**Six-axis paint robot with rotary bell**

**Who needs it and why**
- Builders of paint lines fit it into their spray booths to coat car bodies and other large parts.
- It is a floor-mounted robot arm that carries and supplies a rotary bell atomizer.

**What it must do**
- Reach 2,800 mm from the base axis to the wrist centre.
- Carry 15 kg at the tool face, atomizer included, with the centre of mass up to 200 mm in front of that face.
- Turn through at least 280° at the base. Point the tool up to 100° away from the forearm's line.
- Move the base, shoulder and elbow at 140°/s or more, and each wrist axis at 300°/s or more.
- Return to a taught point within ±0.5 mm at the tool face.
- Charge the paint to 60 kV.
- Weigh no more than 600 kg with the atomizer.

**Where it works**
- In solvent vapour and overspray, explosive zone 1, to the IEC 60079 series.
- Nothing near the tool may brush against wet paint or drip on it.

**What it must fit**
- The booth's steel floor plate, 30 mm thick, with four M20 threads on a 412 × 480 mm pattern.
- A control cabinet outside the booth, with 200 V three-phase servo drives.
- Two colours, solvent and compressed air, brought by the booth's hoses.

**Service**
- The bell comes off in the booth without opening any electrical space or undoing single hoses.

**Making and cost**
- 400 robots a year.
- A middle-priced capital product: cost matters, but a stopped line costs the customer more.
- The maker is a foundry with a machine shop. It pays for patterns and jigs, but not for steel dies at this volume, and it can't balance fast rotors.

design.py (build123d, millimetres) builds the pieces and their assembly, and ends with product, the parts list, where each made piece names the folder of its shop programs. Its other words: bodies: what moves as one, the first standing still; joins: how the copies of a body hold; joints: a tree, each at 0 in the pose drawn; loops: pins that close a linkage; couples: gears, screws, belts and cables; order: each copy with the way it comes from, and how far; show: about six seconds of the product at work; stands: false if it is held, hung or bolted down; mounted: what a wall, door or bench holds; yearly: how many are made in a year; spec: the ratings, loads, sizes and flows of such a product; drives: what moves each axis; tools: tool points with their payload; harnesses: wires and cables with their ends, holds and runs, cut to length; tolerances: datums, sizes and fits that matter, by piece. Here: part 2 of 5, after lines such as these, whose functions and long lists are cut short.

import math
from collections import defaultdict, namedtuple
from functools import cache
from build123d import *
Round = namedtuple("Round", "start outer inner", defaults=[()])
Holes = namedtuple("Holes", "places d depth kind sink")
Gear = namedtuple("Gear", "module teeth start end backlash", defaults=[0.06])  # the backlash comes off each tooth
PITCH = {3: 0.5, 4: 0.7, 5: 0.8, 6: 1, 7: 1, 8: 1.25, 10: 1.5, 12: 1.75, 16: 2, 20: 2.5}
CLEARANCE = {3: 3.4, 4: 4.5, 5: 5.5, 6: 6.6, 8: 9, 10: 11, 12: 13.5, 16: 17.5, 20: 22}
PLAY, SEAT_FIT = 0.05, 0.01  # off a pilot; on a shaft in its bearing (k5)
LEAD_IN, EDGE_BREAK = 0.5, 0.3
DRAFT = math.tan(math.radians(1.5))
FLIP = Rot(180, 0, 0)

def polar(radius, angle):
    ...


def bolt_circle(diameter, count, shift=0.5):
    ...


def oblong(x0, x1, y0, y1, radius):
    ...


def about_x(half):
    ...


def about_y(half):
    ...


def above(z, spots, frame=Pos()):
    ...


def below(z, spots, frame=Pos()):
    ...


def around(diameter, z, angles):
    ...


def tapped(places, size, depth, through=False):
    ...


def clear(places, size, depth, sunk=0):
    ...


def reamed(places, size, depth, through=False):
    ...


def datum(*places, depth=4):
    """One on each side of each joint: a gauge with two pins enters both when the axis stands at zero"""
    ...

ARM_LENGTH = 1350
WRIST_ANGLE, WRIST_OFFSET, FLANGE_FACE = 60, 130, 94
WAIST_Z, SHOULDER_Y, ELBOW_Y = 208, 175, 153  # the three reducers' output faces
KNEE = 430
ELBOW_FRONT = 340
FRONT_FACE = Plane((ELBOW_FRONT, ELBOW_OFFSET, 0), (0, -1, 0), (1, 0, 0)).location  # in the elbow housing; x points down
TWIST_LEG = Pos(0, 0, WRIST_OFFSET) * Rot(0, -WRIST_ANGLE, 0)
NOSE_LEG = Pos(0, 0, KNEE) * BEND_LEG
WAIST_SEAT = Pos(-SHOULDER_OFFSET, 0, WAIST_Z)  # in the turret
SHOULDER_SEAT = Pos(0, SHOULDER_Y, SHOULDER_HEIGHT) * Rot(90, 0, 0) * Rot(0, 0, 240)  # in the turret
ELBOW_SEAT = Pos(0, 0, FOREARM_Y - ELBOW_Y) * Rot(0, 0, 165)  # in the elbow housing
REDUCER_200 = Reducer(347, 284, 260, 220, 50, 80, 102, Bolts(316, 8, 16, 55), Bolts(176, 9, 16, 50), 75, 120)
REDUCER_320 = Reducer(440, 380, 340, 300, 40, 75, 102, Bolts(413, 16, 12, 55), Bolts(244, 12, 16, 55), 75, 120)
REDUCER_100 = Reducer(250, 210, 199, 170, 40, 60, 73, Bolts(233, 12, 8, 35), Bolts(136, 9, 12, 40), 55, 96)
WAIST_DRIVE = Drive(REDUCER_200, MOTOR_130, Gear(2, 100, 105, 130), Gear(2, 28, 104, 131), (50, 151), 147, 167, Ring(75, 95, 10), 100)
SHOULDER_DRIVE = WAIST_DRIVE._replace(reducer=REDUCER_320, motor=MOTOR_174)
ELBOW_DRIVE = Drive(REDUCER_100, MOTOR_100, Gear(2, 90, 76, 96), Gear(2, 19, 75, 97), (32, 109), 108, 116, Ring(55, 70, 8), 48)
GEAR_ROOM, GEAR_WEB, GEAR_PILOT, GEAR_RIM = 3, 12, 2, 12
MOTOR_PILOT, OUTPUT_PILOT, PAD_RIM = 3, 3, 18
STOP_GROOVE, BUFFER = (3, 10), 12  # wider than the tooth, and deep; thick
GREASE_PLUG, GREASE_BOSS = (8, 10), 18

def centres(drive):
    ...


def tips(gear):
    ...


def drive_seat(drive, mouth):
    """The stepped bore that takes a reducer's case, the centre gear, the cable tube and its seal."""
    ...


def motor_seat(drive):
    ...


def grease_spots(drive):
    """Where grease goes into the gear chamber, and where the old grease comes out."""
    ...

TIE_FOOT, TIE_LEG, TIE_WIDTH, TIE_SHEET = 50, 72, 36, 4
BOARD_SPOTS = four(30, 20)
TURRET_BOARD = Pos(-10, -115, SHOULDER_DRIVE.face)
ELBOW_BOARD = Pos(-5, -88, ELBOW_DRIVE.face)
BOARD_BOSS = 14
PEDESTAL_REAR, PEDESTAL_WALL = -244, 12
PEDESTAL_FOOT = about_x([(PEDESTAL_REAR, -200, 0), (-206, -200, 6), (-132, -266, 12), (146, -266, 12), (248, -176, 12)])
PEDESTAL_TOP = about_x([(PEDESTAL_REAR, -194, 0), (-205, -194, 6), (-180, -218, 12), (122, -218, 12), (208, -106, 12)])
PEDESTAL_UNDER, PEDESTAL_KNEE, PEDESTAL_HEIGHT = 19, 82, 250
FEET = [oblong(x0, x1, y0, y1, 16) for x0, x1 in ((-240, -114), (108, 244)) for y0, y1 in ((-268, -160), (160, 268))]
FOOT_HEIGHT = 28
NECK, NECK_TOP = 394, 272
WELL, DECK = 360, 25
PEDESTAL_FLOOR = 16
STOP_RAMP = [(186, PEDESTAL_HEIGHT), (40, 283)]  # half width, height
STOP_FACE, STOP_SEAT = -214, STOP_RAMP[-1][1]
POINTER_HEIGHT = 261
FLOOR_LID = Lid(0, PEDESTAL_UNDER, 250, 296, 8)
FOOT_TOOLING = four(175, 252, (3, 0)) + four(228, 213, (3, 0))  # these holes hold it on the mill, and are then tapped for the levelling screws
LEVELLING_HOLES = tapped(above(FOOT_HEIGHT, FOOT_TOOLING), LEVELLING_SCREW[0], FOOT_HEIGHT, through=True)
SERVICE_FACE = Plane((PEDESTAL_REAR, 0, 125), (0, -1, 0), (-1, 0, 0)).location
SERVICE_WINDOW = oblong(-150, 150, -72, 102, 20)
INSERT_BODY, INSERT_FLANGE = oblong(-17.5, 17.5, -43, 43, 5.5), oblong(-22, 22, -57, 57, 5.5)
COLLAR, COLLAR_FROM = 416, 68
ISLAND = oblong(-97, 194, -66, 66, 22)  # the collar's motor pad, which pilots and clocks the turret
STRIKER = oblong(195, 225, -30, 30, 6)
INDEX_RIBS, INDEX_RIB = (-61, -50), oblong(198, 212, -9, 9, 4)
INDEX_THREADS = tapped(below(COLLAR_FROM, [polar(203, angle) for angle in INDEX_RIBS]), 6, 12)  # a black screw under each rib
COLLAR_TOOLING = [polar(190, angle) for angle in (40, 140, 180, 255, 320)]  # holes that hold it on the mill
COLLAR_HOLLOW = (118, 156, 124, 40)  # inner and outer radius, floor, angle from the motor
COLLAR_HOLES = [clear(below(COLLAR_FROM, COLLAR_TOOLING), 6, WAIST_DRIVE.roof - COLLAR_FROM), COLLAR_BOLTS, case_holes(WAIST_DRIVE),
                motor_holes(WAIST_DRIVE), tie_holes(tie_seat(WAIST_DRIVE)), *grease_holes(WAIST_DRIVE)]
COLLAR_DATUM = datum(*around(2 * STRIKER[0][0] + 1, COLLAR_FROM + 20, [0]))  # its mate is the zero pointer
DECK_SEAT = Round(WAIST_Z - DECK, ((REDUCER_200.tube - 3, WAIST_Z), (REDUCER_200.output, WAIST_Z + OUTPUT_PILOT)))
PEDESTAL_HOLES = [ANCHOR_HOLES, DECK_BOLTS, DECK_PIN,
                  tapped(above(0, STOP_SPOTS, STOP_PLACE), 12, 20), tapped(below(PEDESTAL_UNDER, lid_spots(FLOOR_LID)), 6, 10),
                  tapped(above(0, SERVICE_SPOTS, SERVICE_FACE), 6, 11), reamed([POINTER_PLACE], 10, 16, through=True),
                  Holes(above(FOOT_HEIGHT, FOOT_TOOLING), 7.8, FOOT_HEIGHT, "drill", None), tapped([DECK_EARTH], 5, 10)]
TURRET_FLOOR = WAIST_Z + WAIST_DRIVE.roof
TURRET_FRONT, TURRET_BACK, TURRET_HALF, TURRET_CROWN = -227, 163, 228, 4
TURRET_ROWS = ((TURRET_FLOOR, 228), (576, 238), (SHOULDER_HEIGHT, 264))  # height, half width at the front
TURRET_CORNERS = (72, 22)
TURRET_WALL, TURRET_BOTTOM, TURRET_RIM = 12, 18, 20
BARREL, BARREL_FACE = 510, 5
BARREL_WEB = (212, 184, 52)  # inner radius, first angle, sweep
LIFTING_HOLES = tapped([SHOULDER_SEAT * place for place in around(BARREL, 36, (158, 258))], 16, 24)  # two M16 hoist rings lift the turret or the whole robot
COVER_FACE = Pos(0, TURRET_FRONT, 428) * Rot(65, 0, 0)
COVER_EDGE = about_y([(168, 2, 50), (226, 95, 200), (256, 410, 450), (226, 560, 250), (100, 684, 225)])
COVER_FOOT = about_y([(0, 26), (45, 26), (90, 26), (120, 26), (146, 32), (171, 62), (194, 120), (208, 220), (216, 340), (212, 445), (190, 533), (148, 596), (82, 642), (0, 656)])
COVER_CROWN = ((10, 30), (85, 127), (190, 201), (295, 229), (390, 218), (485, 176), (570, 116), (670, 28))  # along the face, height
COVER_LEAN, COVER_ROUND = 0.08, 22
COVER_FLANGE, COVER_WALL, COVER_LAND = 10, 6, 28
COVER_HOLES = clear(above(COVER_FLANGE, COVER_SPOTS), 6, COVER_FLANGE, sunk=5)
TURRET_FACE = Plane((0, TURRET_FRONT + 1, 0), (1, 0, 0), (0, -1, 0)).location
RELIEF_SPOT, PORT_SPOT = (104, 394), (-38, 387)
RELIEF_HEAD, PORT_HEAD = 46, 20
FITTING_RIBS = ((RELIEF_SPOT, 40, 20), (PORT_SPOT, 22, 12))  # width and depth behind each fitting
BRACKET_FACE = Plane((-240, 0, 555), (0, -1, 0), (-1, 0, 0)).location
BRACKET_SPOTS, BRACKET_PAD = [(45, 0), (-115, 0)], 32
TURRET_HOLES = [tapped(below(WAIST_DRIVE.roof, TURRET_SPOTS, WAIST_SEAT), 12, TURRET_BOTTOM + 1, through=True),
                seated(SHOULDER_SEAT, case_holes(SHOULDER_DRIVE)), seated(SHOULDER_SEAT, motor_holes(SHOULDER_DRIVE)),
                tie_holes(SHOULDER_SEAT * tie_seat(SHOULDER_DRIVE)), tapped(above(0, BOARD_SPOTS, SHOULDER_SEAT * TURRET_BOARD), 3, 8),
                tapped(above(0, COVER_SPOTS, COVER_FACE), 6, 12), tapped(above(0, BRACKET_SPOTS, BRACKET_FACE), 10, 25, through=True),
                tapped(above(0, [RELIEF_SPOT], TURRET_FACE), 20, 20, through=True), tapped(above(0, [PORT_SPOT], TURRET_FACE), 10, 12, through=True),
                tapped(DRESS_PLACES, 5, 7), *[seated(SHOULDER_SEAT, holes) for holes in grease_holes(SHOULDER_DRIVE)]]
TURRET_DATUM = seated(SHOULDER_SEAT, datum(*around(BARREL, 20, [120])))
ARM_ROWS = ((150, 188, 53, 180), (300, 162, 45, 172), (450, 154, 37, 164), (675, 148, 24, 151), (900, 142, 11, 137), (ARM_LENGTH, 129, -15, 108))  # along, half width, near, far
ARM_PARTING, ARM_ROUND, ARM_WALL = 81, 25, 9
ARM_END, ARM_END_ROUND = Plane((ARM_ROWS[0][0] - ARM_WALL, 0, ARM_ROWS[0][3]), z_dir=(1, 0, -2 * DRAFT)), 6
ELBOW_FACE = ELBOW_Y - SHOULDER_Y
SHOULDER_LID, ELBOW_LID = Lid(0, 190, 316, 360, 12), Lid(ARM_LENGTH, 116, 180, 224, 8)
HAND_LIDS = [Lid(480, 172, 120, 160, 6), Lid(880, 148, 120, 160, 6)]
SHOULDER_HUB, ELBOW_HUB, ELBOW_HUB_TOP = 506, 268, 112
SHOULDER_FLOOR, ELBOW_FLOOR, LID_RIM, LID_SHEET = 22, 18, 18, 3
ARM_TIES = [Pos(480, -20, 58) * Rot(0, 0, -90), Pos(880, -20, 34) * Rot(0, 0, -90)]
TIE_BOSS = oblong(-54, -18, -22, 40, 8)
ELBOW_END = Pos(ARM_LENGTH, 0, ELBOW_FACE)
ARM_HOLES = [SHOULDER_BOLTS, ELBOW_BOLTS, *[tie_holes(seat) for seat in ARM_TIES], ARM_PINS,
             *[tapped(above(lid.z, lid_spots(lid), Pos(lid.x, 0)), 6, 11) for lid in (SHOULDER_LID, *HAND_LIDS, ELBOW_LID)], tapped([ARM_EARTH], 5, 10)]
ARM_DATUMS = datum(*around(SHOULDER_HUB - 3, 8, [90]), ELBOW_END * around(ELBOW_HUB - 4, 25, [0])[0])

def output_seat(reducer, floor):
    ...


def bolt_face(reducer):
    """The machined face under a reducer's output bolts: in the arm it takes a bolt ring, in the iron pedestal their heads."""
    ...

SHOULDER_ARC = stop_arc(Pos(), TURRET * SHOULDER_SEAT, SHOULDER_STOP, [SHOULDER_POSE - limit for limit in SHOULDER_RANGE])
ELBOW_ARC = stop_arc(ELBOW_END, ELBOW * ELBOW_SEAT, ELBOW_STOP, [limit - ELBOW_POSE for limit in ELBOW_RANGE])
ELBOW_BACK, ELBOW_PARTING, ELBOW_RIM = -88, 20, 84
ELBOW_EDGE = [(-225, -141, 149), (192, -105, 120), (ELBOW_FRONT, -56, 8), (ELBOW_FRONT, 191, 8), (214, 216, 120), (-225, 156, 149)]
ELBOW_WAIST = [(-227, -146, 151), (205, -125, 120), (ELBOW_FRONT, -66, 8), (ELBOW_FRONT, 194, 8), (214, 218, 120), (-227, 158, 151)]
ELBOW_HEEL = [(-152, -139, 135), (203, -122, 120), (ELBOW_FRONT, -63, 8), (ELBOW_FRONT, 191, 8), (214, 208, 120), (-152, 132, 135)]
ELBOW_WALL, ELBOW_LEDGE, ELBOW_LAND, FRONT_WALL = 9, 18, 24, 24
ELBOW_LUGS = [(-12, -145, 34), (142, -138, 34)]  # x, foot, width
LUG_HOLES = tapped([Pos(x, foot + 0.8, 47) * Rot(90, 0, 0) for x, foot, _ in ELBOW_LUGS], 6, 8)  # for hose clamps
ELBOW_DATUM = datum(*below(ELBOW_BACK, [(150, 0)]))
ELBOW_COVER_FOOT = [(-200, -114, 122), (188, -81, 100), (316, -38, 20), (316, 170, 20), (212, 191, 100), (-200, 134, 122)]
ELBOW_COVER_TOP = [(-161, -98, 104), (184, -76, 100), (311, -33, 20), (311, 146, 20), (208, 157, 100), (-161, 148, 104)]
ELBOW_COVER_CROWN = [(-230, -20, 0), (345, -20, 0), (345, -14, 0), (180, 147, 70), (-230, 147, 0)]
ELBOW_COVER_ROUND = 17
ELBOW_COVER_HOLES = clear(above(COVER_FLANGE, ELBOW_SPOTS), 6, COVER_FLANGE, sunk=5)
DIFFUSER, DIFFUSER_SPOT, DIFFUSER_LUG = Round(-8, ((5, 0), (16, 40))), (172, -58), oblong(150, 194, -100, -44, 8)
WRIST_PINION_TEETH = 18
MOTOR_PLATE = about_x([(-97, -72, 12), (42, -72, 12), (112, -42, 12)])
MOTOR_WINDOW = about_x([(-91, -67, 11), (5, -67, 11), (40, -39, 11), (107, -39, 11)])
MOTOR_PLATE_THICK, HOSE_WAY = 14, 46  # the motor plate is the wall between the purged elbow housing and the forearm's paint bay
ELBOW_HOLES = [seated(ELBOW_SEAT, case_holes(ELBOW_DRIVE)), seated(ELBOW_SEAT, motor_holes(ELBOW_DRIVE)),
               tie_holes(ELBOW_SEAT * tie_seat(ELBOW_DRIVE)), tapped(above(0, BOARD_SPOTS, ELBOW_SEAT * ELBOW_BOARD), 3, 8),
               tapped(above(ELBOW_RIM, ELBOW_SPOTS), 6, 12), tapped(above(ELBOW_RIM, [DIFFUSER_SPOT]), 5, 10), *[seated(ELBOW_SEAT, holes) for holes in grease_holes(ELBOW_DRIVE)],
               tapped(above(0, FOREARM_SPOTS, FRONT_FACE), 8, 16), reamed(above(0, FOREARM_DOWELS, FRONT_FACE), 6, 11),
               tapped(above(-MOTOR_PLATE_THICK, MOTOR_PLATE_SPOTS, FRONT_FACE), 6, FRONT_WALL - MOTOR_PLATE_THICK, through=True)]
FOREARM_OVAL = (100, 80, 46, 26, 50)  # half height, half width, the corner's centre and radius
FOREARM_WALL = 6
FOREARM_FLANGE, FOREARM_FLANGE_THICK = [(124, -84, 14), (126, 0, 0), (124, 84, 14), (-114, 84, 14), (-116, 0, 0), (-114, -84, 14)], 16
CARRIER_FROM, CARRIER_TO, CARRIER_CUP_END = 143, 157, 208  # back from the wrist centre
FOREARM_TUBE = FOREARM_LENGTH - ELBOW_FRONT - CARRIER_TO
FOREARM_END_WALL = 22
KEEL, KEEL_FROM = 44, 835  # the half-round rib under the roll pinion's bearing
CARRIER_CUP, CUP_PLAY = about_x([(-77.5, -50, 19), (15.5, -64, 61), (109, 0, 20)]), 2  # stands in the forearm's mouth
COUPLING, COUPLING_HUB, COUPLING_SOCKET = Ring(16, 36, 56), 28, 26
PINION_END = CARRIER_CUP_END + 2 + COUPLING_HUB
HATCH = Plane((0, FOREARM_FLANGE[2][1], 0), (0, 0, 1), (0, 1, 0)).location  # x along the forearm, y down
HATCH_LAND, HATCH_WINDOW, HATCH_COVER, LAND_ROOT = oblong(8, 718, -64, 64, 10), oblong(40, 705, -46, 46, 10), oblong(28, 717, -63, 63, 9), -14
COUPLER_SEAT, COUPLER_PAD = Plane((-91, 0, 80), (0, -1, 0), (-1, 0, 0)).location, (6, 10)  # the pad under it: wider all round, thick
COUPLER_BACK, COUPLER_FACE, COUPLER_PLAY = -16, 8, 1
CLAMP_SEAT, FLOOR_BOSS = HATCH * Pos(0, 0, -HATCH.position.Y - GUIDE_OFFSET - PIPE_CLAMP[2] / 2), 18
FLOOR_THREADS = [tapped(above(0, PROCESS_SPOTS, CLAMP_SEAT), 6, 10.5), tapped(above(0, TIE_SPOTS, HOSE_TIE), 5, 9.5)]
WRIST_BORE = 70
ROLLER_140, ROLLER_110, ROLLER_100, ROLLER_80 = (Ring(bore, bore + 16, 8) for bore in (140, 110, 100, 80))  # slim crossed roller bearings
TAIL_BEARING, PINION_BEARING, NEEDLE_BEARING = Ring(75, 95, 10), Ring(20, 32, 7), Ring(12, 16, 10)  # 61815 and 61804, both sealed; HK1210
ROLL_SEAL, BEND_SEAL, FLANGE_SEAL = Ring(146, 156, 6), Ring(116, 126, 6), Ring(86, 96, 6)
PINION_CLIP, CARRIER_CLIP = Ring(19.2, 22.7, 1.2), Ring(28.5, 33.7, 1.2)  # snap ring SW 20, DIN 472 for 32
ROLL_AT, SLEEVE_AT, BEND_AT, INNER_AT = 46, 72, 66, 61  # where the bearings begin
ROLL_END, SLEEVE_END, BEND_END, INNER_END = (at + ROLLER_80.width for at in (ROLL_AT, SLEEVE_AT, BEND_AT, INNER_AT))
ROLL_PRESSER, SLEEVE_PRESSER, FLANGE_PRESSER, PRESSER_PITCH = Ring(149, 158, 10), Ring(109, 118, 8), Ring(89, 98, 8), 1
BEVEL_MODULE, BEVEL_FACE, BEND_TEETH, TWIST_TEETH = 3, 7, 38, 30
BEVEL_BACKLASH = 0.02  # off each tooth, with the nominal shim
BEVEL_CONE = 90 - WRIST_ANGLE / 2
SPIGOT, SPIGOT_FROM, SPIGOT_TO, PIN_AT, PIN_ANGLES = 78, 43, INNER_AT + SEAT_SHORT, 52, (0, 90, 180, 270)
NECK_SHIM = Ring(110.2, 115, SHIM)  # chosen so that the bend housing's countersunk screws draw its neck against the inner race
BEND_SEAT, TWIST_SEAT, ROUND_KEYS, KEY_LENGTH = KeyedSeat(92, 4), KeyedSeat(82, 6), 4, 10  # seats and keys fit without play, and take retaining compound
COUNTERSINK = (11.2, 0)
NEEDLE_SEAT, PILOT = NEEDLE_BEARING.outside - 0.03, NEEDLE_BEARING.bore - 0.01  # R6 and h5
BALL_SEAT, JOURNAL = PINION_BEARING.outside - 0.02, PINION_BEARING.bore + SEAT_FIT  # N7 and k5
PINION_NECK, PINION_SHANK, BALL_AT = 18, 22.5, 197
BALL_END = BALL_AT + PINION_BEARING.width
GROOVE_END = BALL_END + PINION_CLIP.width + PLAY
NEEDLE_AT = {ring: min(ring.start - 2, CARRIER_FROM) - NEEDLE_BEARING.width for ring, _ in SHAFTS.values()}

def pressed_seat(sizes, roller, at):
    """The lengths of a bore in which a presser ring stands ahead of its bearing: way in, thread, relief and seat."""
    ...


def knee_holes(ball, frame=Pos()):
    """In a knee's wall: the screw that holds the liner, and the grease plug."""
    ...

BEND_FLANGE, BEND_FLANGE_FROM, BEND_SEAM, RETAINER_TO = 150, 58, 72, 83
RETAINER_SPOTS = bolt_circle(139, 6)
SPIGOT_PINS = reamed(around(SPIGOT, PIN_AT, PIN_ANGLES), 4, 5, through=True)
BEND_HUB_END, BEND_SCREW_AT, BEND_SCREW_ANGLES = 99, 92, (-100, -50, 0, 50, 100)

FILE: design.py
BEND_GEAR = Round(38, ((108, INNER_AT), (115, BEND_AT), (ROLLER_110.bore + SEAT_FIT, BEND_END), (ROLLER_110.bore - PLAY, BEND_HUB_END)),
                  ((91, INNER_AT), (ROLLER_80.outside, INNER_END - 1), (FLANGE_PRESSER.outside + 0.5, INNER_END + 2),
                   (FLANGE_PRESSER.outside, INNER_END + FLANGE_PRESSER.width), (FLANGE_PRESSER.outside + 0.2, BEND_HUB_END)))
BEND_GEAR_HOLES = tapped(around(ROLLER_110.bore, BEND_SCREW_AT, BEND_SCREW_ANGLES), 5, 8, through=True)
RETAINER_GAP = 0.35  # the retainer stands off the housing, so that its screws squeeze the race
RETAINER = Round(BEND_SEAM + RETAINER_GAP, ((BEND_FLANGE, RETAINER_TO),), ((ROLLER_110.outside, BEND_END), (121, RETAINER_TO - BEND_SEAL.width), (BEND_SEAL.outside, RETAINER_TO)))
RETAINER_HOLES = clear(above(RETAINER_TO, RETAINER_SPOTS), 4, RETAINER_TO - BEND_SEAM, sunk=5.5)
RETAINER_DATUM = datum(*around(BEND_FLANGE, (BEND_SEAM + RETAINER_TO) / 2, [120]))
BEND_BALL, BEND_ROOM, BARREL_END, CARTRIDGE_TO, CARTRIDGE_SPIGOT = 124, 99, 68, 78, 104
BEND_KNEE = Pos(0, 0, WRIST_OFFSET) * Rot(0, 0, 180)
BEND_NECK = BEND_END + NECK_SHIM.width
BEND_HUB_SEAT = Round(BEND_NECK, ((ROLLER_110.bore, BEND_HUB_END + 1),))
CARTRIDGE_SEAT = Round(51, ((CARTRIDGE_SPIGOT, BARREL_END),))
CARTRIDGE_SPOTS = bolt_circle(114, 8)
BEND_SCREWS = Holes(around(BEND_BALL - 0.8, BEND_SCREW_AT, BEND_SCREW_ANGLES), CLEARANCE[5], 8, "countersink", COUNTERSINK)
BEND_HOUSING_HOLES = [BEND_SCREWS, tapped(above(BARREL_END, CARTRIDGE_SPOTS, TWIST_LEG), 4, 8), *knee_holes(BEND_BALL, BEND_KNEE), datum(*around(BEND_BALL, 106, [120]))]
CARTRIDGE = Round(INNER_AT - FLANGE_PRESSER.width, ((CARTRIDGE_SPIGOT - PLAY, BARREL_END), (BEND_BALL, CARTRIDGE_TO)),
                  (*pressed_seat(FLANGE_PRESSER, ROLLER_80, INNER_AT)[1:], (91, CARTRIDGE_TO - FLANGE_SEAL.width), (FLANGE_SEAL.outside, CARTRIDGE_TO)))
CARTRIDGE_HOLES = clear(above(CARTRIDGE_TO, CARTRIDGE_SPOTS), 4, CARTRIDGE_TO - BARREL_END, sunk=4.5)
CARTRIDGE_DATUM = datum(*around(BEND_BALL, (BARREL_END + CARTRIDGE_TO) / 2, [135]))
FLANGE, FLANGE_SPOTS, FLANGE_DOWEL = 100, bolt_circle(86, 6), [(43, 0)]  # tool face: pilot 100, six M6 and a dowel on a circle of 86
TOOL_FLANGE = Round(SPIGOT_FROM + 0.5, ((SPIGOT - PLAY, SPIGOT_TO), (ROLLER_80.bore + SEAT_FIT, INNER_END), (FLANGE_SEAL.bore, CARTRIDGE_TO + 1), (FLANGE - PLAY, FLANGE_FACE)),
                    ((WRIST_BORE, FLANGE_FACE),))
TOOL_FLANGE_HOLES = [SPIGOT_PINS, tapped(above(FLANGE_FACE, FLANGE_SPOTS), 6, 10), reamed(above(FLANGE_FACE, FLANGE_DOWEL), 4, 7)]
FLANGE_DATUM = datum(*around(FLANGE, CARTRIDGE_TO + 7, [135]))


def wrist_teeth(ring):
    return Gear(ring.module, WRIST_PINION_TEETH, ring.start - 0.5, ring.end + 0.5, ring.backlash)


def wrist_pinion(ring):
    """Pilot, teeth, shank, the ball bearing's seat with its circlip groove, and the keyed end."""
    teeth, pilot_end = wrist_teeth(ring), NEEDLE_AT[ring] + NEEDLE_BEARING.width + 1.5
    neck = [(PINION_NECK, teeth.start)] if teeth.start > pilot_end else []
    return Round(NEEDLE_AT[ring], ((PILOT, pilot_end), *neck, (tips(teeth), teeth.end), (PINION_SHANK, BALL_AT), (JOURNAL, BALL_END), (PINION_CLIP.bore, GROOVE_END),
                                   (PINION_BEARING.bore - PLAY, PINION_END - COUPLING_HUB), (COUPLING.bore - 0.02, PINION_END)))


def presser(sizes):
    return Round(0, ((sizes.outside, sizes.width),), ((sizes.bore, sizes.width),))


def spanner_holes(sizes):
    return Holes(above(sizes.width, bolt_circle(sizes.bore + 4, 4)), 2, sizes.width, "drill", None)


# ---------------------------------------------------------------- atomizer

# Material and outside diameter of each hose: coupler to colour changer, coupler to bell, colour changer to bell, pump to bell.
# Drive and shaping air are shared out over thin hoses, which bear the wrist's twist.
SUPPLY_HOSES = {"colour 1": ("PTFE", 6), "colour 2": ("PTFE", 6), "solvent": ("PTFE", 6), "pilot": ("PU", 6)}
BELL_HOSES = {"dump": ("PTFE", 6), **{air: ("PU", 6) for air in ("bearing", "shaping 1", "shaping 2", "drive 1", "drive 2", "drive 3")}}
PILOT_HOSES = {"trigger": ("PU", 4), "dump pilot": ("PU", 4), "brake": ("PU", 4)}
PAINT_HOSE = {"paint": ("PTFE", 5)}
# The adaptor stays on the robot with the hoses. Undoing the sleeve parts all ports and the cascade's contacts at the port plate
NUT_THREAD, ADAPTOR_TO, BODY_FROM, BODY_COLLAR, BODY_TO = (140, 2), 112, 124, (137, 134), 256
ADAPTOR = Round(FLANGE_FACE - 2, ((112, 97), (NUT_THREAD[0], ADAPTOR_TO)), ((FLANGE, FLANGE_FACE), (0, ADAPTOR_TO)))
PORT_PLATE = Round(ADAPTOR_TO, ((BODY_COLLAR[0], BODY_FROM),))
CONTACT_SPOT, *PORT_SPOTS = bolt_circle(52, 12, -3) + [(0, 0)]
EXHAUST_SPOTS, CONTACT, PORT_RING = bolt_circle(28, 10), 8, (7.5, 1.5)
ADAPTOR_BOLTS = clear(above(ADAPTOR_TO, FLANGE_SPOTS), 6, ADAPTOR_TO - FLANGE_FACE, sunk=10)
# Each line is screwed to adaptor, port plate and turbine by a fitting. The fibre's two ferrules meet in the adaptor's way
PORT_THREAD, PORT_WAY, FITTING = (7, 5.5), 6, (10, 16)  # size and length of a fitting's thread; across and high
FIBRE, FERRULE = 2.2, (PORT_WAY - 0.2, (BODY_FROM - FLANGE_FACE) / 2 - 0.1)
ADAPTOR_THREADS, PLATE_THREADS = (tapped(places, PORT_THREAD[0], 7) for places in (below(FLANGE_FACE, PORT_SPOTS), above(BODY_FROM, PORT_SPOTS)))
ADAPTOR_PORTS = Holes(above(ADAPTOR_TO, PORT_SPOTS), PORT_WAY, ADAPTOR_TO - FLANGE_FACE - ADAPTOR_THREADS.depth, "drill", (PORT_RING[0] + 2 * PORT_RING[1], 1.2))
PLATE_PORTS = Holes(below(ADAPTOR_TO, PORT_SPOTS), PORT_WAY, BODY_FROM - ADAPTOR_TO - PLATE_THREADS.depth, "drill", None)
BODY_DOWELS, PLATE_SPOTS = [(0, -62), (62, 0)], bolt_circle(122, 4)
PLATE_BOLTS = clear(below(ADAPTOR_TO, PLATE_SPOTS), 4, BODY_FROM - ADAPTOR_TO, sunk=5)


def exhaust_and_contact(face, depth):
    return [Holes(above(face, EXHAUST_SPOTS), 6, depth, "drill", None), reamed(above(face, [CONTACT_SPOT]), CONTACT, depth, through=True)]


ADAPTOR_HOLES = [ADAPTOR_BOLTS, ADAPTOR_PORTS, *exhaust_and_contact(ADAPTOR_TO, ADAPTOR_TO - FLANGE_FACE),
                 reamed(above(ADAPTOR_TO, FLANGE_DOWEL), 4, ADAPTOR_TO - FLANGE_FACE, through=True), reamed(above(ADAPTOR_TO, BODY_DOWELS), 4, 7)]
PORT_PLATE_HOLES = [*exhaust_and_contact(BODY_FROM, BODY_FROM - ADAPTOR_TO), reamed(above(BODY_FROM, BODY_DOWELS), 4, BODY_FROM - ADAPTOR_TO, through=True)]
BODY_LEDGE, HEAD_PILOT, HEAD_SPIGOT = BODY_TO - 10, 84, 4
ATOMIZER_BODY = Round(BODY_FROM, (BODY_COLLAR, (129.6, BODY_TO)), ((112, BODY_LEDGE), (56, BODY_TO - HEAD_SPIGOT - 0.2), (HEAD_PILOT, BODY_TO)))  # its ledge shuts the cascade in
HEAD_SPOTS = bolt_circle(98, 4)
BODY_BOLTS = clear(below(BODY_LEDGE, HEAD_SPOTS), 5, BODY_TO - BODY_LEDGE)
BODY_HOLES = [BODY_BOLTS, reamed(below(BODY_FROM, BODY_DOWELS), 4, 7), tapped(below(BODY_FROM, PLATE_SPOTS), 4, 11)]
COUPLING_NUT = Round(98, ((150, 126), (148, 128), (150, 232), (148, 234), (150, 246), (150, 141, BODY_TO - 1)),
                     ((NUT_THREAD[0], ADAPTOR_TO + 2), (141, BODY_COLLAR[1]), (130, BODY_TO - 1)))
HEAD_NECK, HEAD_BALL, HEAD_FACE, NECK_TO, THROAT = 140, 130, 58, 365, 8
TURBINE, TURBINE_FROM, TURBINE_FLANGE, TURBINE_TO, TURBINE_NOSE = 70, 40, (104, 6), 100, (51, 108)
TURBINE_THREAD = (72, 1.5, 70, 84)  # diameter, pitch, from, to
TURBINE_SPOTS = bolt_circle(90, 4)
TURBINE_PORTS = tapped(below(TURBINE_FROM, bolt_circle(36, 9, -1.5) + bolt_circle(14, 3, 5 / 3)), PORT_THREAD[0], 7)
# The 60 kV pass from the potted cascade through a potted resistor to the turbine's flange, by sprung contacts. Both lie in blind bores of their own,
# packed with dielectric grease; the cascade is 3.2 mm long for each kV, and the open way from the turbine to earthed metal over 5
CASCADE, CASCADE_Y, CASCADE_NECK, CASCADE_FROM = 26, 42, 20, 240
CASCADE_RING, CASCADE_GROOVES, RESISTOR = (22, 2.5), (266, 276), 8
CASCADE_LEAD_IN = (15, 260, 5)  # the cone that leads the O-rings into the bore, ISO 3601-2: angle, up to z, and the radius that blends it in
HEAD_WAY, FITTING_ROOM = 46, 52
TURBINE_SEAT = Round(-14, ((HEAD_WAY + 1, TURBINE_FROM - FITTING[1] - 6), (FITTING_ROOM, TURBINE_FROM - 1), (TURBINE + 0.1, HEAD_FACE)))
HEAD_HOLES = [tapped(below(BODY_TO, HEAD_SPOTS), 5, 17), tapped(above(HEAD_FACE, TURBINE_SPOTS, NOSE_LEG), 5, 12)]
HEAD_WAYS = [Holes(below(BODY_TO - HEAD_SPIGOT, [(0, y)]), diameter, to - BODY_TO + HEAD_SPIGOT, "drill", None) for y, diameter, to in ((0, HEAD_WAY, KNEE + 12), (CASCADE_Y, CASCADE, KNEE))]
RESISTOR_WAY = Holes(above(HEAD_FACE, [(0, CASCADE_Y)], NOSE_LEG), RESISTOR, HEAD_FACE + 1, "drill", None)
# Shaping air fills the gallery between shroud and ring, and leaves through the ring's jets just behind the cup's rim
SHROUD_TO, SHROUD_TIP, SHROUD_BELLY = 146, 62, (55.5, 105)
JET_WALL, NOSE_RING = (60, 139, 143), (48, 2)  # diameter, from, to; the O-ring on the turbine's nose
SHROUD_BORE = ((110, TURBINE_THREAD[2]), (TURBINE_THREAD[0], TURBINE_THREAD[3]), (74, TURBINE_THREAD[3] + 4), (68, TURBINE_TO + 6),
               (JET_WALL[0] + 1, JET_WALL[1] - 1), (JET_WALL[0], JET_WALL[2]), (JET_WALL[0] - 2, SHROUD_TO))
SHAPING_RING = Round(TURBINE_TO + 0.5, ((54, JET_WALL[1]), (JET_WALL[0] + 0.06, JET_WALL[2])), ((TURBINE_NOSE[0], JET_WALL[2]),))
JETS = Holes(above(JET_WALL[2], bolt_circle(56, 40)), 0.7, JET_WALL[2] - JET_WALL[1], "drill", None)
# The fine thread draws the cup onto the spindle's 1:5 taper, which alone centres it. It is balanced on that taper to G0.4, which its plan leaves out
CUP_TAPER, CUP_SLOPE = (16, 111), 0.2  # diameter, at z
CUP_THREAD = (10, 1, 121, 129)


def cup_taper(z):
    return CUP_TAPER[0] - CUP_SLOPE * (z - CUP_TAPER[1])


# Paint from the feed tube strikes the web, passes its holes and spreads over the cone to the rim
CUP_WEB, CUP_FLOOR = (CUP_THREAD[3] + 7, CUP_THREAD[3] + 9), 14
BELL_CUP = Round(CUP_TAPER[1], ((22, CUP_THREAD[3]), (22, 50, SHROUD_TO), (50, SHROUD_TO + 2)),
                 ((CUP_TAPER[0], cup_taper(CUP_THREAD[2] + 1), CUP_THREAD[2] + 1), (CUP_THREAD[0], CUP_THREAD[3] + 3), (CUP_THREAD[0] - CUP_THREAD[1], CUP_WEB[0]),
                  (0, CUP_WEB[1]), (CUP_FLOOR, CUP_WEB[1] + 1), (CUP_FLOOR, 49, SHROUD_TO + 2)))
CUP_HOLES = Holes(above(CUP_WEB[1], bolt_circle(6.6, 8)), 1.5, CUP_WEB[1] - CUP_WEB[0], "drill", None)

# ---------------------------------------------------------------- sketches and features


def outline(corners, inset=0.0):
    """A face from corners (x, y, radius) that run anticlockwise, with all sides drawn in by inset."""
    points = [Vector(x, y) for x, y, *_ in corners]
    arcs = []
    for k, point in enumerate(points):
        come, go = (point - points[k - 1]).normalized(), (points[(k + 1) % len(points)] - point).normalized()
        turn = math.atan2(come.cross(go).Z, come.dot(go))
        inward = Vector(-come.Y - go.Y, come.X + go.X).normalized()
        corner = point + inward * inset / math.cos(turn / 2)
        radius = max(corners[k][2] - math.copysign(1, turn) * inset, 3) if corners[k][2:] and corners[k][2] else 0
        reach = radius * math.tan(abs(turn) / 2)
        arcs.append((corner - come * reach, corner + inward * math.copysign(radius / math.cos(turn / 2) - radius, turn), corner + go * reach))
    edges = []
    for k, arc in enumerate(arcs):
        edges.append(Edge.make_line(arcs[k - 1][2], arc[0]))
        if arc[0] != arc[2]:
            edges.append(Edge.make_three_point_arc(*arc))
    return Face(Wire(edges))


def oval(sizes, inset=0.0, lobe=None):
    """A full oval of four crowned sides and four round corners; a lobe (tip, radius) takes the place of the side toward +x."""
    a, b, cx, cy, radius = sizes
    a, b, radius, centre = a - inset, b - inset, radius - inset, Vector(cx, cy)
    side_a, side_b = (((half - along) ** 2 + across ** 2 - radius ** 2) / (2 * (half - along - radius)) for half, along, across in ((a, cx, cy), (b, cy, cx)))
    first, last = (centre - Vector(a - side_a, 0)).normalized(), (centre - Vector(0, b - side_b)).normalized()

    def corner(start):
        return [tuple(centre + way * radius)[:2] for way in (start, (start + last).normalized(), last)]

    flank = first
    if lobe:
        reach = Vector(lobe[0] - lobe[1], 0) - centre
        flank = reach.normalized().rotate(Axis.Z, math.degrees(math.acos((radius - lobe[1]) / reach.length)))
    points = about_x([*corner(flank), (0, b), *[(-x, y) for x, y in reversed(corner(first))], (-a, 0)])
    edges = [Edge.make_three_point_arc(*points[k:k + 3]) for k in range(0, 14, 2)]
    if lobe:
        x, y, _ = centre + reach + flank * lobe[1]
        return Face(Wire([*edges, Edge.make_line(points[-1], (x, -y)), Edge.make_three_point_arc((x, -y), (lobe[0], 0), (x, y)), Edge.make_line((x, y), points[0])]))
    return Face(Wire([*edges, Edge.make_three_point_arc(points[-1], (a, 0), points[0])]))


def steps(start, lengths):
    """The corners (radius, z) along one side of a turned shape."""
    points = []
    for *diameters, end in lengths:
        points += [(diameters[0] / 2, start), (diameters[-1] / 2, end)]
        start = end
    return [point for k, point in enumerate(points) if not k or point != points[k - 1]]


def led_in(points):
    """The same corners, with a chamfer on each square outside edge that has room for one."""
    result = []
    for k, point in enumerate(points):
        here = Vector(point)
        come, go = here - Vector(points[k - 1]), Vector(points[(k + 1) % len(points)]) - here
        if point[0] and come.cross(go).Z > 0 and abs(come.dot(go)) < 1e-6 and min(come.length, go.length) > 1.6:
            result += [tuple(here - come.normalized() * LEAD_IN)[:2], tuple(here + go.normalized() * LEAD_IN)[:2]]
        else:
            result.append(point)
    return result


def profile(shape):
    return led_in(steps(shape.start, shape.outer) + steps(shape.start, shape.inner or ((0, shape.outer[-1][-1]),))[::-1])


def half_section(corners):
    return Plane.XZ * outline(corners)


def turn(shape, frame=Pos(), mode=Mode.ADD):
    revolve(frame * half_section(profile(shape)), Axis.Z.located(frame), mode=mode)


def bore(shape, frame=Pos()):
    """Takes a stepped seat out of the piece."""
    corners = steps(shape.start, shape.outer)
    revolve(frame * half_section([(0, shape.start), *corners, (0, corners[-1][1])]), Axis.Z.located(frame), mode=Mode.SUBTRACT)


def chamfer_mouth(diameter, place):
    """The lead-in of a seat whose mouth is at place."""
    radius = diameter / 2
    revolve(place * half_section([(radius - 1, -1 - LEAD_IN), (radius + LEAD_IN, 0), (radius - 1, 0)]), Axis.Z.located(place), mode=Mode.SUBTRACT)


def drilled_depth(holes):
    return holes.depth + {"tap": 2 * PITCH.get(holes.d, 0), "ream": 1}.get(holes.kind, 0)


def drill_size(holes):
    if "tap" in holes.kind:
        return round(holes.d - PITCH[holes.d] + 0.01, 1)
    return holes.d - 0.2 if "ream" in holes.kind else holes.d


def drill(*patterns):
    cutters = []
    for holes in patterns:
        lengths = [(holes.d, holes.depth)]
        if holes.kind in ("tap", "ream"):
            lengths.append((drill_size(holes), drilled_depth(holes)))
        if holes.kind == "countersink":
            lengths = [(holes.sink[0] + 1, holes.d, (holes.sink[0] - holes.d) / 2), *lengths]
        elif holes.sink:
            lengths.insert(0, holes.sink)
        corners = steps(-0.5 if holes.kind == "countersink" else 0, lengths)
        cutter = Solid.revolve(FLIP * half_section([(0, corners[0][1]), *corners, (0, corners[-1][1])]), 360, Axis.Z)
        cutters += [place * cutter for place in holes.places]
    add(cutters, mode=Mode.SUBTRACT)


def disc(diameter):
    return Face(Wire.make_circle(diameter / 2))


def prism(face, start, end, frame=Pos(), mode=Mode.ADD):
    extrude(frame * Pos(0, 0, start) * face, end - start, dir=Plane(frame).z_dir, mode=mode)


def pad(corners, root, tip, frame=Pos(), mode=Mode.ADD, grow=0):
    """A cast pad with the given outline at its tip, and draft down to its root."""
    loft([frame * Pos(0, 0, root) * outline(corners, -grow - DRAFT * abs(tip - root)), frame * Pos(0, 0, tip) * outline(corners, -grow)], ruled=True, mode=mode)


def boss(diameter, root, tip, frame=Pos(), mode=Mode.ADD):
    corners = [(0, root), (diameter / 2 + DRAFT * abs(tip - root), root), (diameter / 2, tip), (0, tip)]
    revolve(frame * half_section(corners), Axis.Z.located(frame), mode=mode)


def half_tooth(radius, module, teeth, backlash):
    """Half the angle of a 20 degree involute tooth at that radius, in degrees."""
    pitch, pressure = module * teeth / 2, math.radians(20)
    here = math.acos(min(1, pitch * math.cos(pressure) / radius))
    return math.degrees((math.pi * module / 2 - backlash) / (2 * pitch) + math.tan(pressure) - pressure - math.tan(here) + here)


def cut_teeth(gear):
    """Spur teeth, one of them centred on +x."""
    pitch = gear.module * gear.teeth / 2
    root, top = pitch - 1.25 * gear.module, pitch + 1.25 * gear.module
    foot = max(root + 0.1, pitch * math.cos(math.radians(20)))
    radii = [root, *[foot + (top - foot) * (k / 4) ** 1.5 for k in range(5)]]
    left = [polar(radius, 180 / gear.teeth - half_tooth(radius, gear.module, gear.teeth, gear.backlash)) for radius in radii]
    right = [(x, -y) for x, y in left]
    gap = Face(Wire([Edge.make_line(*right[:2]), Edge.make_spline(right[1:]), Edge.make_line(right[-1], left[-1]),
                     Edge.make_spline(left[1:]), Edge.make_line(*left[:2]), Edge.make_line(left[0], right[0])]))
    cutter = Solid.extrude(Pos(0, 0, gear.start) * gap, (0, 0, gear.end - gear.start))
    add([Rot(0, 0, 360 * (k + 0.5) / gear.teeth) * cutter for k in range(gear.teeth)], mode=Mode.SUBTRACT)


def cone_distance(teeth):
    return BEVEL_MODULE * teeth / 2 / math.sin(math.radians(BEVEL_CONE))


def cone_point(teeth, height, inward=0.0):
    """(radius, z) on a bevel gear: height in modules over the pitch cone, inward from the heel toward the apex."""
    along, out = polar(1, BEVEL_CONE)
    heel, rise = cone_distance(teeth), height * BEVEL_MODULE
    return (heel * out + rise * along) * (1 - inward / heel), (heel * along - rise * out) * (1 - inward / heel)


def bevel_flank(teeth):
    """Foot, middle and tip of the heel of one flank of a tooth gap that is centred on +x."""
    spread = 1 / math.cos(math.radians(BEVEL_CONE))
    pitch, points = BEVEL_MODULE * teeth * spread / 2, []
    for height in (-1, 0, 1.1):
        radius = pitch + height * BEVEL_MODULE
        up, across = polar(radius, 180 / (teeth * spread) - half_tooth(radius, BEVEL_MODULE, teeth * spread, BEVEL_BACKLASH))
        x, z = cone_point(teeth, (up - pitch) / BEVEL_MODULE)
        points.append(Vector(x, across, z))
    return points


def bevel_root(teeth):
    """The bottom of that gap's round root."""
    x, z = cone_point(teeth, -1.2)
    return Vector(x, 0, z)


def bevel_profile(teeth, hub):
    """The turned blank of a bevel gear: its cone, and behind it the hub."""
    toe_root, heel_root = cone_point(teeth, -1.3, BEVEL_FACE), cone_point(teeth, -1.3)
    land = [toe_root] if toe_root[0] > hub.inner[0][0] / 2 + LEAD_IN else []
    cone = [*land, cone_point(teeth, 1, BEVEL_FACE), cone_point(teeth, 1), heel_root]
    return led_in(cone + steps(hub.start, hub.outer) + steps(toe_root[1], hub.inner)[::-1])


def cut_bevel_teeth(teeth):
    """Straight bevel teeth, one of them centred on +x."""
    ends = []
    for inward in (-1, BEVEL_FACE + 1):
        root, *left = [point * (1 - inward / cone_distance(teeth)) for point in (bevel_root(teeth), *bevel_flank(teeth))]
        right = [Vector(point.X, -point.Y, point.Z) for point in left]
        ends.append(Wire([Edge.make_three_point_arc(*right), Edge.make_line(right[2], left[2]),
                          Edge.make_three_point_arc(*left[::-1]), Edge.make_three_point_arc(left[0], root, right[0])]))
    cutter = Solid.make_loft(ends, ruled=True)
    add([Rot(0, 0, 360 * (k + 0.5) / teeth) * cutter for k in range(teeth)], mode=Mode.SUBTRACT)


def key_spots(seat):
    return bolt_circle(seat.bore, ROUND_KEYS)


def key_grooves(seat, gear, end):
    """Half-round grooves for the round keys, which lie in the rear of the gear."""
    for spot in key_spots(seat):
        prism(disc(seat.key), gear.end - KEY_LENGTH, end, Pos(*spot), Mode.SUBTRACT)


# ---------------------------------------------------------------- castings
# Each has a skin and a room. stock is what the foundry leaves on the faces that are machined.


def pedestal_rows(inset, rear, bottom, top):
    def row(corners, z, drawn_in):
        back = rear - drawn_in
        return Pos(0, 0, z) * outline([(back if x == PEDESTAL_REAR else x, y, radius) for x, y, radius in corners], drawn_in)

    return [row(PEDESTAL_FOOT, bottom, inset), row(PEDESTAL_FOOT, PEDESTAL_KNEE, inset + 2), row(PEDESTAL_TOP, top, inset)]


def pedestal_skin(stock=0):
    rear = PEDESTAL_REAR - stock
    with BuildPart() as skin:
        loft(pedestal_rows(0, rear, PEDESTAL_UNDER, PEDESTAL_HEIGHT), ruled=True)
        for foot in FEET:
            loft([Pos(0, 0, z) * outline(foot, inset) for z, inset in ((-stock, 3), (PEDESTAL_UNDER, 0), (FOOT_HEIGHT, 0.5))], ruled=True)
        for place in above(0, FOOT_TOOLING):
            boss(16, -stock, 6, place, Mode.SUBTRACT)
        top = STOP_SEAT + stock if stock else NECK_TOP  # upside down on the mill, it stands on its neck
        boss(NECK - 2 * DRAFT * (top - NECK_TOP), PEDESTAL_HEIGHT - 1, top)
        loft([Pos(0, 0, z) * outline(oblong(rear, STOP_FACE + lean, -half, half, 0))
              for half, z, lean in ((*STOP_RAMP[0], 2), (*STOP_RAMP[1], 0))], ruled=True)
        if stock:
            pad(oblong(rear + 1, STOP_FACE, -STOP_RAMP[1][0], STOP_RAMP[1][0], 0), STOP_SEAT, STOP_SEAT + stock, grow=-0.2)
        boss(WELL, top + 1, WAIST_Z + OUTPUT_PILOT, mode=Mode.SUBTRACT)
    return skin.part


def pedestal_room(stock=0):
    with BuildPart() as room:
        loft(pedestal_rows(PEDESTAL_WALL, PEDESTAL_REAR + 18, PEDESTAL_UNDER + PEDESTAL_FLOOR, PEDESTAL_HEIGHT - PEDESTAL_WALL), ruled=True)
        boss(WELL + 2 * PEDESTAL_WALL, PEDESTAL_HEIGHT, WAIST_Z - DECK + 6, mode=Mode.SUBTRACT)
        boss(bolt_face(REDUCER_200), WAIST_Z, WAIST_Z - DECK - stock, mode=Mode.SUBTRACT)
        prism(disc(FLOOR_LID.opening), 0, PEDESTAL_KNEE)
    return room.part


def make_pedestal():
    with BuildPart() as pedestal:
        add(pedestal_skin())
        add(pedestal_room(), mode=Mode.SUBTRACT)
        bore(DECK_SEAT)
        chamfer_mouth(REDUCER_200.output, Pos(0, 0, WAIST_Z + OUTPUT_PILOT))
        prism(outline(SERVICE_WINDOW), -19, 1, SERVICE_FACE, Mode.SUBTRACT)
        prism(outline(oblong(0, 20, -40, 40, 0)), POINTER_HEIGHT - 7, NECK_TOP, Pos(NECK / 2 - 2, 0), Mode.SUBTRACT)
        drill(*PEDESTAL_HOLES)
        drill(LEVELLING_HOLES)
    return pedestal.part


def collar_skin(stock=0):
    with BuildPart() as skin:
        top = WAIST_DRIVE.roof + stock
        boss(COLLAR - 2, top, COLLAR_FROM)
        pad(STRIKER, top, COLLAR_FROM + 10)
        for angle in INDEX_RIBS:
            pad([(x - 1, y, radius) for x, y, radius in INDEX_RIB], top, COLLAR_FROM, Rot(0, 0, angle))
    return skin.part

def collar_room():
    inner, outer, floor, angle = COLLAR_HOLLOW
    top = WAIST_DRIVE.roof + 6
    with BuildPart() as room:
        revolve(Rot(0, 0, angle) * half_section([(inner + 1, floor, 6), (outer - 1, floor, 6), (outer, top), (inner, top)]), Axis.Z, 360 - 2 * angle)
        for x, y in COLLAR_TOOLING:
            pad(oblong(-46, 8, -8, 8, 7), top, WAIST_DRIVE.roof - 6, Pos(x, y) * Rot(0, 0, math.degrees(math.atan2(y, x))))
    return room.part


def cut_drive_seats(drive, mouth, frame=Pos()):
    motor = frame * Pos(centres(drive), 0)
    bore(drive_seat(drive, mouth), frame)
    bore(motor_seat(drive), motor)
    chamfer_mouth(drive.reducer.pilot, frame * Pos(0, 0, drive.reducer.seat) * FLIP)
    chamfer_mouth(drive.seal.outside, frame * Pos(0, 0, drive.face))
    chamfer_mouth(drive.motor.pilot, motor * Pos(0, 0, drive.face))


def make_waist_collar():
    with BuildPart() as collar:
        add(collar_skin())
        add(collar_room(), mode=Mode.SUBTRACT)
        prism(outline(ISLAND, PLAY), WAIST_DRIVE.roof, WAIST_DRIVE.face)
        cut_drive_seats(WAIST_DRIVE, COLLAR_FROM)
        drill(*COLLAR_HOLES, COLLAR_DATUM, INDEX_THREADS)
    return collar.part


def turret_body(inset, bottom, rim):
    """The block and the shoulder barrel, cut off at the cover's face."""
    plans = [about_y([(0, TURRET_FRONT - TURRET_CROWN, 0), (half, TURRET_FRONT + 1, TURRET_CORNERS[0]),
                      (TURRET_HALF, TURRET_BACK, TURRET_CORNERS[1]), (0, TURRET_BACK + TURRET_CROWN + 1, 0)]) for _, half in TURRET_ROWS]
    heights = [bottom, *[z for z, _ in TURRET_ROWS[1:]]]
    with BuildPart() as barrel:
        prism(disc(BARREL - 2 * inset), BARREL_FACE + inset, 390, SHOULDER_SEAT)
        split(bisect_by=Plane(COVER_FACE).offset(rim), keep=Keep.BOTTOM)
    with BuildPart() as body:
        loft([Pos(0, 0, z) * outline(plan, inset) for z, plan in zip(heights, plans)])
        split(bisect_by=Plane(COVER_FACE).offset(rim), keep=Keep.BOTTOM)
        add(barrel)
    return body.part


def tie_pad(drive):
    return oblong(-drive.reducer.tube / 2 - TIE_FOOT, 0, -TIE_WIDTH / 2, TIE_WIDTH / 2, 6)


def gear_case(drive, board, stock):
    """What stands inside a housing round a reducer's seat: the gear chamber, and the pads for motor, seal, tie bracket, grease plugs and board."""
    reducer, face = drive.reducer, drive.face + stock
    ring, wall = reducer.seat + reducer.case_bolts.size * 2.5 + 5, drive.roof - drive.gear.end - GEAR_ROOM
    outer, bolts, chamber = reducer.flange / 2 + wall + 1, reducer.case_bolts.circle / 2 + reducer.case_bolts.size, tips(drive.gear) / 2 + 2 * GEAR_ROOM + wall
    with BuildPart() as case:
        revolve(half_section([(0, 0), (outer, 0), (outer, reducer.seat + 8), (bolts, reducer.seat + 8), (bolts, ring, 5),
                              (chamber, ring, 5), (chamber, drive.roof, 8), (0, drive.roof)]), Axis.Z)
        motor, lug = Pos(centres(drive), 0), 1.25 * drive.motor.bolts.size
        boss(drive.motor.pilot + PAD_RIM, reducer.seat + 4, face, motor)
        for angle in (45, 135):
            pad(oblong(-drive.motor.bolts.circle / 2 - lug, drive.motor.bolts.circle / 2 + lug, -lug, lug, lug - 1), reducer.seat + 4, face, motor * Rot(0, 0, angle))
        boss(drive.seal.outside + PAD_RIM, drive.roof - wall, face)
        pad(tie_pad(drive), drive.roof - wall, face)
        for spot in grease_spots(drive):
            boss(GREASE_BOSS, drive.roof - wall, face, Pos(*spot))
        for place in above(-drive.face, BOARD_SPOTS, board):
            boss(BOARD_BOSS, reducer.seat + 4, face, place)
    return case.part


def turret_skin(stock=0):
    with BuildPart() as skin:
        add(turret_body(0, TURRET_FLOOR, stock))
        for place in above(0, BRACKET_SPOTS, BRACKET_FACE):
            boss(BRACKET_PAD, -16, stock, place)
    return skin.part


def turret_room(stock=0):
    with BuildPart() as room:
        add(turret_body(TURRET_WALL, TURRET_FLOOR + TURRET_BOTTOM, -TURRET_RIM))
        fillet(room.faces().sort_by(Axis.Z)[0].edges(), 4)
        inner, start, sweep = BARREL_WEB
        web = SHOULDER_SEAT * Rot(0, 0, start)
        revolve(web * half_section(oblong(inner, BARREL / 2, 0, SHOULDER_DRIVE.roof, 0)), Axis.Z.located(web), sweep, mode=Mode.SUBTRACT)
        prism(outline(COVER_EDGE, COVER_LAND), -TURRET_RIM - 1, 10, COVER_FACE)
        for (x, z), width, depth in FITTING_RIBS:
            prism(outline(oblong(x - width / 2, x + width / 2, TURRET_FLOOR, z + width, 0)), -depth, 0, TURRET_FACE, Mode.SUBTRACT)
        prism(disc(BARREL), 0, REDUCER_320.seat + 12, SHOULDER_SEAT, Mode.SUBTRACT)
        add(SHOULDER_SEAT * gear_case(SHOULDER_DRIVE, TURRET_BOARD, stock), mode=Mode.SUBTRACT)
    return room.part


def make_turret():
    with BuildPart() as turret:
        add(turret_skin())
        add(turret_room(), mode=Mode.SUBTRACT)
        cut_drive_seats(SHOULDER_DRIVE, BARREL_FACE, SHOULDER_SEAT)
        prism(outline(ISLAND), WAIST_DRIVE.roof, WAIST_DRIVE.face, WAIST_SEAT, Mode.SUBTRACT)
        for spot, head in ((RELIEF_SPOT, RELIEF_HEAD), (PORT_SPOT, PORT_HEAD)):
            prism(disc(head + 2), 0, 8, TURRET_FACE * Pos(*spot), Mode.SUBTRACT)
        drill(*TURRET_HOLES, LIFTING_HOLES, TURRET_DATUM)
    return turret.part


def turret_dome(inset, bottom):
    """Leaning walls under a crown that curves from foot to top."""
    across, along = max(x for x, _ in COVER_FOOT), (COVER_FOOT[0][1], max(y for _, y in COVER_FOOT))
    middle, half = sum(along) / 2, (along[1] - along[0]) / 2

    def wall(z):
        drawn_in = inset + COVER_LEAN * (z - COVER_FLANGE)
        return Face(Wire([Edge.make_spline([Vector(x * (1 - drawn_in / across), middle + (y - middle) * (1 - drawn_in / half), z) for x, y in COVER_FOOT], periodic=True)]))

    crown = Edge.make_spline([Vector(y, z) for y, z in COVER_CROWN])
    points = [crown @ (k / 12) + (crown % (k / 12)).cross(Vector(0, 0, inset)) for k in range(13)]
    with BuildPart() as dome:
        loft([wall(bottom), wall(240)], ruled=True)
        with BuildSketch(Plane.YZ):
            with BuildLine():
                Spline(points)
                Polyline(points[-1], (points[-1].X, -30), (points[0].X, -30), points[0])
            make_face()
        extrude(amount=300, both=True, mode=Mode.INTERSECT)
        fillet(dome.faces().sort_by(Axis.Z)[-1].edges(), COVER_ROUND - inset)
    return dome.part


def elbow_dome(inset, bottom):
    """Leaning walls under a flat top that slopes down to the forearm."""
    def wall(z):
        share = (z - COVER_FLANGE) / (ELBOW_COVER_CROWN[-1][1] - COVER_FLANGE)
        return Pos(0, 0, z) * outline([[a + (b - a) * share for a, b in zip(foot, top)] for foot, top in zip(ELBOW_COVER_FOOT, ELBOW_COVER_TOP)], inset)

    with BuildPart() as dome:
        loft([wall(bottom), wall(150)], ruled=True)
        extrude(Plane.XZ * outline(ELBOW_COVER_CROWN, inset), 250, both=True, mode=Mode.INTERSECT)
        roof = [face for face in dome.faces() if face.normal_at().Z > 0.6]
        edges = [edge for face in roof for edge in face.edges()]
        fillet([edge for edge in edges if edges.count(edge) == 1], ELBOW_COVER_ROUND - inset)
    return dome.part


def cover(edge, dome, holes):
    with BuildPart() as part:
        loft([outline(edge), Pos(0, 0, COVER_FLANGE) * outline(edge, 0.5)], ruled=True)
        add(dome(0, 2))
        add(dome(COVER_WALL, -6), mode=Mode.SUBTRACT)
        drill(holes)
    return part.part


def make_turret_cover():
    return cover(COVER_EDGE, turret_dome, COVER_HOLES)


def make_elbow_cover():
    return cover(ELBOW_EDGE, elbow_dome, ELBOW_COVER_HOLES)


def arm_sections(inset):
    return [Plane.YZ.offset(x) * outline(about_y([(half - 2 * DRAFT * (ARM_PARTING - near), near, ARM_ROUND), (half, ARM_PARTING, 0),
                                                  (half - 2 * DRAFT * (far - ARM_PARTING), far, ARM_ROUND)]), inset) for x, half, near, far in ARM_ROWS]


def arm_hubs(inset, shoulder_face, elbow_face, rise):
    """The drums at both ends, from their joint faces; the shoulder's ends at rise above the seat of its cap."""
    big, small = SHOULDER_HUB / 2 - inset, ELBOW_HUB / 2 - inset
    revolve(half_section([(0, shoulder_face), (big - 2, shoulder_face), (big, ARM_PARTING), (big - 1, ARM_PARTING + 22 - inset / 2, 40 - inset),
                          (SHOULDER_LID.outside / 2 + 3 - 1.4 * inset - rise, SHOULDER_LID.z + rise), (0, SHOULDER_LID.z + rise)]), Axis.Z)
    revolve(Pos(ARM_LENGTH, 0) * half_section([(0, elbow_face), (small - 3, elbow_face), (small, ARM_PARTING),
                                               (small - 1, ELBOW_HUB_TOP - inset, 6), (0, ELBOW_HUB_TOP - inset)]), Axis((ARM_LENGTH, 0, 0), (0, 0, 1)))


def arm_skin(stock=0):
    with BuildPart() as skin:
        sections = arm_sections(0)
        extrude(sections[0], -2 * ARM_WALL)
        split(bisect_by=ARM_END, keep=Keep.TOP)
        fillet(skin.faces().sort_by(Axis.X)[0].edges(), ARM_END_ROUND)
        loft(sections)
        arm_hubs(0, -OUTPUT_PILOT - stock, ELBOW_FACE - OUTPUT_PILOT - stock, stock)
        for lid in (*HAND_LIDS, ELBOW_LID):
            boss(lid.outside + 4, lid.z - 24, lid.z + stock, Pos(lid.x, 0))
    return skin.part


def arm_room(stock=0):
    with BuildPart() as room:
        loft(arm_sections(ARM_WALL))
        arm_hubs(ARM_WALL + 1, SHOULDER_FLOOR - 4, ELBOW_FACE + ELBOW_FLOOR - 2, -LID_RIM)
        boss(bolt_face(REDUCER_320), 0, SHOULDER_FLOOR + stock, mode=Mode.SUBTRACT)
        boss(bolt_face(REDUCER_100), 0, ELBOW_FLOOR + stock, ELBOW_END, Mode.SUBTRACT)
        for seat in ARM_TIES:
            pad(TIE_BOSS, -20, stock, seat, Mode.SUBTRACT)
        prism(disc(ELBOW_LID.outside), ELBOW_LID.z - LID_RIM, ELBOW_LID.z, Pos(ELBOW_LID.x, 0), Mode.SUBTRACT)
        for lid in (SHOULDER_LID, *HAND_LIDS, ELBOW_LID):
            prism(disc(lid.opening), lid.z - 30, lid.z + 5, Pos(lid.x, 0))
    return room.part


def stop_slot(arc):
    radius, start, sweep, width = arc
    with BuildSketch(mode=Mode.PRIVATE) as groove:
        SlotArc(Edge.make_three_point_arc(*[polar(radius, start + sweep * k / 2) for k in range(3)]), width)
    return groove.face()


def make_inner_arm():
    with BuildPart() as arm:
        add(arm_skin())
        add(arm_room(), mode=Mode.SUBTRACT)
        for frame, reducer, floor, arc in ((Pos(), REDUCER_320, SHOULDER_FLOOR, SHOULDER_ARC), (ELBOW_END, REDUCER_100, ELBOW_FLOOR, ELBOW_ARC)):
            bore(output_seat(reducer, floor), frame)
            chamfer_mouth(reducer.output, frame * Pos(0, 0, -OUTPUT_PILOT) * FLIP)
            prism(stop_slot(arc), -OUTPUT_PILOT, STOP_GROOVE[1], frame, Mode.SUBTRACT)
        drill(*ARM_HOLES, ARM_DATUMS)
    return arm.part


def elbow_rows(inset, fronts, back, rim):
    return [Pos(0, 0, z) * outline([(front + inset if x == ELBOW_FRONT else x, y, 0 if x == ELBOW_FRONT and not inset else radius) for x, y, radius in corners], inset)
            for corners, z, front in zip((ELBOW_HEEL, ELBOW_WAIST, ELBOW_EDGE), (back, ELBOW_PARTING, rim), fronts)]


def elbow_skin(stock=0):
    with BuildPart() as skin:
        loft(elbow_rows(0, [ELBOW_FRONT] * 3, ELBOW_BACK, ELBOW_RIM), ruled=True)
        if stock:
            loft([Pos(0, 0, z) * outline(oblong(ELBOW_FRONT, ELBOW_FRONT + stock + crown, corners[2][1], corners[3][1], 0))
                  for corners, z, crown in ((ELBOW_HEEL, ELBOW_BACK, -0.5), (ELBOW_WAIST, ELBOW_PARTING, 1.5), (ELBOW_EDGE, ELBOW_RIM, 0))], ruled=True)
            extrude(skin.faces().group_by(Axis.Z)[-1], stock)
        for x, foot, width in ELBOW_LUGS:
            lug = oblong(x - width / 2, x + width / 2, foot, foot + 34, 5)
            loft([Pos(0, 0, z) * outline(lug, inset) for z, inset in ((0, 1), (ELBOW_PARTING, 0), (ELBOW_RIM - 10, 2))], ruled=True)
    return skin.part


def elbow_room(stock=0):
    with BuildPart() as room:
        prism(outline(ELBOW_EDGE, ELBOW_LAND + 1), ELBOW_RIM - ELBOW_LEDGE - 1, ELBOW_RIM + 8)
        prism(outline(DIFFUSER_LUG), 0, ELBOW_RIM + stock, mode=Mode.SUBTRACT)
        loft(elbow_rows(ELBOW_WALL, [ELBOW_FRONT - FRONT_WALL] * 3, ELBOW_BACK + ELBOW_WALL, ELBOW_RIM - ELBOW_LEDGE), ruled=True)
        add(ELBOW_SEAT * gear_case(ELBOW_DRIVE, ELBOW_BOARD, stock), mode=Mode.SUBTRACT)
    return room.part


def make_elbow_housing():
    with BuildPart() as housing:
        add(elbow_skin())
        add(elbow_room(), mode=Mode.SUBTRACT)
        cut_drive_seats(ELBOW_DRIVE, 0, ELBOW_SEAT)
        prism(outline(MOTOR_PLATE), -MOTOR_PLATE_THICK, 1, FRONT_FACE, Mode.SUBTRACT)
        prism(outline(MOTOR_WINDOW), -FRONT_WALL - 0.5, 0, FRONT_FACE, Mode.SUBTRACT)
        drill(*ELBOW_HOLES, LUG_HOLES, ELBOW_DATUM)
    return housing.part


def forearm_skin(stock=0):
    with BuildPart() as skin:
        prism(oval(FOREARM_OVAL), 0, FOREARM_TUBE + stock)
        prism(outline(FOREARM_FLANGE), -stock, FOREARM_FLANGE_THICK)
        pad(HATCH_LAND, LAND_ROOT, stock, HATCH)
        keel, end = Pos(FOREARM_OVAL[0], 0), FOREARM_TUBE + stock
        revolve(keel * half_section([(0, KEEL_FROM), (KEEL / 2, KEEL_FROM + 4, 10), (KEEL / 2, end), (0, end)]), Axis.Z.located(keel))
    return skin.part


def forearm_room(stock=0):
    with BuildPart() as room:
        prism(oval(FOREARM_OVAL, FOREARM_WALL), -10, FOREARM_TUBE - FOREARM_END_WALL)
        prism(outline(CARRIER_CUP, -CUP_PLAY), FOREARM_TUBE + CARRIER_TO - CARRIER_CUP_END - CUP_PLAY, FOREARM_TUBE + 10)
        prism(outline(HATCH_WINDOW), 2 * LAND_ROOT, 10, HATCH)
        prism(outline(INSERT_FLANGE, -COUPLER_PAD[0]), -COUPLER_PAD[1], 10, COUPLER_SEAT, Mode.SUBTRACT)
        prism(outline(INSERT_BODY, -COUPLER_PLAY), -COUPLER_PAD[1], 0, COUPLER_SEAT)
        prism(outline(INSERT_FLANGE, -COUPLER_PLAY), 0, 10, COUPLER_SEAT)
        for holes in FLOOR_THREADS:
            for place in holes.places:
                boss(FLOOR_BOSS, -16, stock, place, Mode.SUBTRACT)
    return room.part
